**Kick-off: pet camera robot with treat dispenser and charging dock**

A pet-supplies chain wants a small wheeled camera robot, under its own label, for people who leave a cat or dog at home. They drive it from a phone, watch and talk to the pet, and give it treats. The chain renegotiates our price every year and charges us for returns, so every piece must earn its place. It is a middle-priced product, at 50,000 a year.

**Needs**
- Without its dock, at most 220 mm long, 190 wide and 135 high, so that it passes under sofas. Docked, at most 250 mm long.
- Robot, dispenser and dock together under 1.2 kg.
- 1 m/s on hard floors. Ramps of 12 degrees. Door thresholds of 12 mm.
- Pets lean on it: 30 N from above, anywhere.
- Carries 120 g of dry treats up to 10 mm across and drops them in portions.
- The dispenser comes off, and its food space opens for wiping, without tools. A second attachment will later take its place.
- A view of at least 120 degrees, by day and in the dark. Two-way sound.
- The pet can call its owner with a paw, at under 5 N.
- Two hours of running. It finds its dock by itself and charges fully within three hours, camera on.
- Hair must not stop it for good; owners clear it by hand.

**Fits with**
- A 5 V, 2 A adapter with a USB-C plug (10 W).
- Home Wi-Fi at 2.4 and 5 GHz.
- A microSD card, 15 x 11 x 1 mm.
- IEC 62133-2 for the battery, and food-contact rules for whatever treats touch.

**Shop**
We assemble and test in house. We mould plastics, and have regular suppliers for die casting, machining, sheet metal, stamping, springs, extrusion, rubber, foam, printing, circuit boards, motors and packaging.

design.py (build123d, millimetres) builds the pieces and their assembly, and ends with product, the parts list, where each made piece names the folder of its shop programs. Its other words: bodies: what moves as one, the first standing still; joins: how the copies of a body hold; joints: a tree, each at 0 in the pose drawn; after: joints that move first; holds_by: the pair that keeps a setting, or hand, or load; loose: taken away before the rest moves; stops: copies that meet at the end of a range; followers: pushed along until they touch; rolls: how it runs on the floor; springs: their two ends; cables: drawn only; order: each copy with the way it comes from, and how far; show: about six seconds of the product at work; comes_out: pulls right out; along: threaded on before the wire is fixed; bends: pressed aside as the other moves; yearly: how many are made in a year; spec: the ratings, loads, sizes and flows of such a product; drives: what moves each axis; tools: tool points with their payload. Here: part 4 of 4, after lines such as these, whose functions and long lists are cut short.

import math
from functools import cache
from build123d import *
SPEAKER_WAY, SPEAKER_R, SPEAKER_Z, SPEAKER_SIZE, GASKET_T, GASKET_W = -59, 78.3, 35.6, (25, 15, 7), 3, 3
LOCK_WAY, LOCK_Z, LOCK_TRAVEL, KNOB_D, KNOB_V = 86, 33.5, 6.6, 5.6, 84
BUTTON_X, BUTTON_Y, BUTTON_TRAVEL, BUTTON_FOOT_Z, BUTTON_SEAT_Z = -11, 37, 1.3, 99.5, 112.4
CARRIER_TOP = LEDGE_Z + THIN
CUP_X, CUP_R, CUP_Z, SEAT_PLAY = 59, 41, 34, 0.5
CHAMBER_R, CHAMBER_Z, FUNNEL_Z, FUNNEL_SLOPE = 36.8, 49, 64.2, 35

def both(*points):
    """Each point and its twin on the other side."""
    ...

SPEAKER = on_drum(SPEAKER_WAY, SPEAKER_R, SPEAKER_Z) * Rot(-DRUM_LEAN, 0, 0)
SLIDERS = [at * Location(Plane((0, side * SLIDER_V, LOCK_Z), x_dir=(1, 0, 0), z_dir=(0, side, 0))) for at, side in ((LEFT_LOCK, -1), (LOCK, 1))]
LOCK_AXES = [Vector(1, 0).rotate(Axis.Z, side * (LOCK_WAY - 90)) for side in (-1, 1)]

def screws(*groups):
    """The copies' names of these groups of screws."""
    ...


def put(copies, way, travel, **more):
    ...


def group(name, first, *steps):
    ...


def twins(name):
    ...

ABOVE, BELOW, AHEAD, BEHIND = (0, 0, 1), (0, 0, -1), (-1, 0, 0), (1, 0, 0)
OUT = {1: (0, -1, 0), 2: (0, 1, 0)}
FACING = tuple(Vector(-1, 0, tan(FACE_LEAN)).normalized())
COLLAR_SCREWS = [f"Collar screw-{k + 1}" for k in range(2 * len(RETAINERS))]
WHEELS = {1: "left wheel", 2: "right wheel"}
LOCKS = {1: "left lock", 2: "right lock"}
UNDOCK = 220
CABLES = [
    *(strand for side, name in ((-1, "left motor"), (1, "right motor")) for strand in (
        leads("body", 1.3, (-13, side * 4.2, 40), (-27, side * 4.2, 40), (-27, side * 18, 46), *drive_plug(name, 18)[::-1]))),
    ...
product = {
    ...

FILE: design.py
    "stops": [
        {"joint": "call button", "at": 0, "between": ["Collar screw-1", "Button carrier-1"]}, {"joint": "call button", "at": BUTTON_TRAVEL, "between": ["Head cap-1", "Visor-1"]},
        *({"joint": name, "at": at, "between": [f"Lock knob-{k}", "Upper body-1"]} for k, name in LOCKS.items() for at in (0, LOCK_TRAVEL)),
        {"joint": "module", "at": 0, "between": ["Module base-1", "Upper body-1"]},
    ],
    "followers": [{"joint": "safety switch", "between": ["Safety switch plunger-1", "Module base-1"], "toward": 1},
                  {"joint": "call switch", "between": ["Call switch plunger-1", "Head cap-1"], "toward": -1}],
    "springs": [{"copy": f"Button spring-{k}", "from": ["body", [x, y, CARRIER_TOP]], "to": ["button", [x, y, BUTTON_SEAT_Z]]} for k, (x, y) in enumerate(both((BUTTON_X, BUTTON_Y)), 1)],
    "bends": [*([f"Detent spring-{k}", f"Lock slider-{k}"] for k in LOCKS), *([f"Charging band-{k}", f"Charging pad-{k}"] for k in WHEELS)],
    # 7 mN m of stall torque through 25:1 at 75% gives 0.13 N m; 382 rpm on a 75 mm tyre is 1.5 m/s
    "drives": [*({"joint": name, "by": [f"Gear motor-{k}", f"Motor shaft-{k}"], "rated": 0.05, "peak": 0.13, "speed": 2292} for k, name in WHEELS.items()),
               {"joint": "treat rotor", "by": ["Feed motor-1", "Feed shaft-1"], "rated": 0.1, "peak": 0.25, "speed": 90}],
    "tools": [{"on": "Hopper-1", "at": [CUP_X, 0, FUNNEL_Z + 10], "payload_kg": 0.12}],
    "rolls": {"along": [-1, 0, 0], "wheels": [*([name, f"Tyre-{k}"] for k, name in WHEELS.items()), ["caster roller", "Roller tread-1"]]},
    # Rails
    #   5 V 2 A: USB-C adapter > dock board (3 A fuse, switch) > bands > charging pads > drive board (reverse FET, BQ25601 switching charger).
    #     The 0.45 ohm of this path leave 4.3 V at 1.55 A, or 6 W: the charger feeds the robot first, and the cell with the other 1.2 A
    #   3.0 to 4.2 V, 2.2 A on a slope, 4.7 A for a moment: protected cell with thermistor > two pins a pole > 4 A fuse > the charger's power path and its bypass FET > main switch (power slider) >
    #     bridges, amplifier, head harness (1.5 A fuse; light boards 0.5 A fuse), module switch (limits at 0.7 A)
    #   3.3 V 0.1 A on the drive board: controller, gyro, encoders, tail receivers, card; on the video board 3.3 V stepped down from a boosted 4.6 V, and 1.8 and 0.9 V, 0.4 A in all
    # Loads, their drivers and their leads
    #   each wheel motor (1.1 A, 2 A peak) and its encoder: a DRV8833 with both bridges in parallel, and the controller; six-way lead
    #   feed motor (0.5 A peak) and its encoder: DRV8837 and controller on the module board; five-way lead. That board: spring pins, contact board, five-way lead
    #   speaker: PAM8302, two-way lead. Homing receivers: tail board, four-way lead. Video board and card: twelve-way flat harness
    #   camera (flex), range sensor, microphone, call button, both light boards (two 850 nm lamps each) and antenna (coaxial): video board, a lead each
    # Stop: the power slider cuts all drives; the controller stops them on a stall or lost link, and holds the robot to 1 m/s, or 0.3 m/s in reverse; the safety switch keeps the lands dead without a module
    "cables": CABLES,
    "order": [
        {"put": ["Chassis-1"]},
        put(twins("Charging pad"), ABOVE, 35), put(screws("pads"), ABOVE, 35), put("Card cover-1", BELOW, 10),
        put(["Bearing outer ring-3", "Bearing inner ring-3"], BELOW, 25), put(["Bearing outer ring-4", "Bearing inner ring-4"], ABOVE, 15),
        group("roller", "Roller core-1", put("Roller tread-1", OUT[1], 30), put("Roller axle-1", OUT[1], 40)),
        group("caster", "Caster fork-1", put("Caster post-1", BELOW, 35), put("Caster shroud-1", BELOW, 20), put("@roller", BELOW, 25)),
        put("@caster", BELOW, 30), {"put": ["Caster clip-1"], "path": [[-8, 0, 0], [0, 0, 20]]},
        *(step for k in WHEELS for step in (
            group(f"motor {k}", [f"Gear motor-{k}", f"Motor shaft-{k}"], put([f"Bearing outer ring-{k}", f"Bearing inner ring-{k}"], OUT[k], 20)), put(f"@motor {k}", ABOVE, 30),
            group(f"clamp {k}", f"Motor clamp-{k}", put(f"Motor pad-{k}", BELOW, 15)), put(f"@clamp {k}", ABOVE, 25))),
        put(screws("clamps"), ABOVE, 30), put("Drive board-1", ABOVE, 40), put(screws("drive board"), ABOVE, 40),
        put("Cell pad-1", ABOVE, 15), put("Cell-1", ABOVE, 20), put("Cell cover-1", ABOVE, 20), put(screws("cell cover"), ABOVE, 25),
        group("contact board", "Contact board-1", put(["Safety switch-1", "Safety switch plunger-1"], ABOVE, 10)),
        put("@contact board", ABOVE, 45), put("Tail board-1", ABOVE, 45), put(screws("contact board", "tail board"), ABOVE, 45), put(twins("Detent spring"), ABOVE, 30), put(twins("Lock slider"), ABOVE, 30),
        group("speaker", "Speaker-1", put("Speaker gasket-1", Vector(1, 0).rotate(Axis.Z, SPEAKER_WAY), 10)), put("@speaker", (SPEAKER * Pos(0, 1, 0)).position - SPEAKER.position, 40),
        group("video", "Video board-1", put("Video processor-1", BEHIND, 10)),
        group("frame", "Head frame-1", put(twins("Icon diffuser"), BEHIND, 20), put(["Camera-1", *twins("Light board")], BEHIND, 35), put(screws("camera", "lights"), BEHIND, 20), put("@video", BEHIND, 15),
              put("Thermal pad-1", BEHIND, 10), put("Heat spreader-1", BEHIND, 10), put(screws("video board"), BEHIND, 15),
              put(["Range sensor-1", "Microphone-1", "Lens seal-1"], AHEAD, 15), put("Range boot-1", AHEAD, 10)),
        group("visor", "Visor-1", put("Lens ring-1", FACING, 15), put(["Lens window-1", "Range window-1"], FACING, 15)),
        group("call board", "Call board-1", put(["Call switch-1", "Call switch plunger-1"], ABOVE, 10)),
        group("button", "Button carrier-1", put(["@call board"], ABOVE, 10), put("Antenna-1", BELOW, 30), put([*screws("call board"), *twins("Button spring")], ABOVE, 15), put("Head cap-1", ABOVE, 20), put(COLLAR_SCREWS, BELOW, 30)),
        group("top", "Upper body-1", put("Tail window-1", BEHIND, 30),
              put("@frame", ABOVE, 40), put(screws("frame"), ABOVE, 35), put("Rear cover-1", ABOVE, 40), put("@visor", ABOVE, 60), put("@button", ABOVE, 40), put(screws("carrier"), BELOW, 70)),
        put("@top", ABOVE, 60), put(screws("shells"), BELOW, 55),
        *(put(f"Lock knob-{k}", (SLIDERS[k - 1] * Pos(0, 0, 1)).position - SLIDERS[k - 1].position, 15) for k in LOCKS),
        *(step for k in WHEELS for step in (
            group(f"wheel {k}", f"Wheel hub-{k}", put(f"Tyre-{k}", OUT[k], 30)), put(f"@wheel {k}", OUT[k], 35), put(f"Wheel screw-{k}", OUT[k], 30), put(f"Wheel cap-{k}", OUT[k], 15))),
        group("module board", "Module board-1", put("Spring pins-1", BELOW, 10)),
        group("hood", "Hood-1", put("Brush-1", BELOW, 30)), group("lid", "Lid-1", put("Lid grip-1", ABOVE, 10), put("Lid seal-1", BELOW, 10)),
        group("module", "Module base-1", put(["Feed motor-1", "Feed shaft-1"], ABOVE, 20), put("@module board", ABOVE, 25), put(screws("module board"), ABOVE, 25),
              put("Shaft seal-1", ABOVE, 25), put("Module wall-1", ABOVE, 20), put("Hopper-1", ABOVE, 60), put(screws("module"), BELOW, 45), put("Rotor-1", ABOVE, 50), put("@hood", ABOVE, 40), put("@lid", ABOVE, 15)),
        put("@module", ABOVE, 95, aside={f"Lock {piece}-{k}": list(LOCK_AXES[k - 1] * LOCK_TRAVEL) for k in LOCKS for piece in ("slider", "knob")}),
        group("dock bottom", "Dock bottom-1", put(twins("Charging band"), ABOVE, 15), put(screws("bands"), ABOVE, 15)),
        group("dock front", "Dock front-1", put("Light pipe-1", BELOW, 70)),
        group("dock", "Dock body-1", put("Dock baffle-1", ABOVE, 75), put(screws("baffle"), ABOVE, 80), put("@dock bottom", BELOW, 25), put(screws("dock"), BELOW, 15),
              put("Dock board-1", ABOVE, 75), put("@dock front", ABOVE, 75), put(twins("Dock pad"), BELOW, 5)),  # the bands' lead is plugged in before the front goes on
        put("@dock", BEHIND, 60),
    ],
    "show": [
        {"move": {"roll": UNDOCK, "undock": UNDOCK}, "seconds": 2},
        {"move": {"call button": BUTTON_TRAVEL}, "seconds": 0.3}, {"move": {"call button": 0}, "seconds": 0.3}, {"light": True, "seconds": 0.4},
        {"move": {"treat rotor": 180}, "seconds": 2, "steady": True},
        {"move": {"roll": UNDOCK / 2, "undock": UNDOCK / 2, "caster swivel": 180}, "seconds": 1.5},
    ],
    "spec": {"grams": 1026, "size": [None, 171.3, 120], "volts": 5, "watts": 10, "run_hours": 2},
}
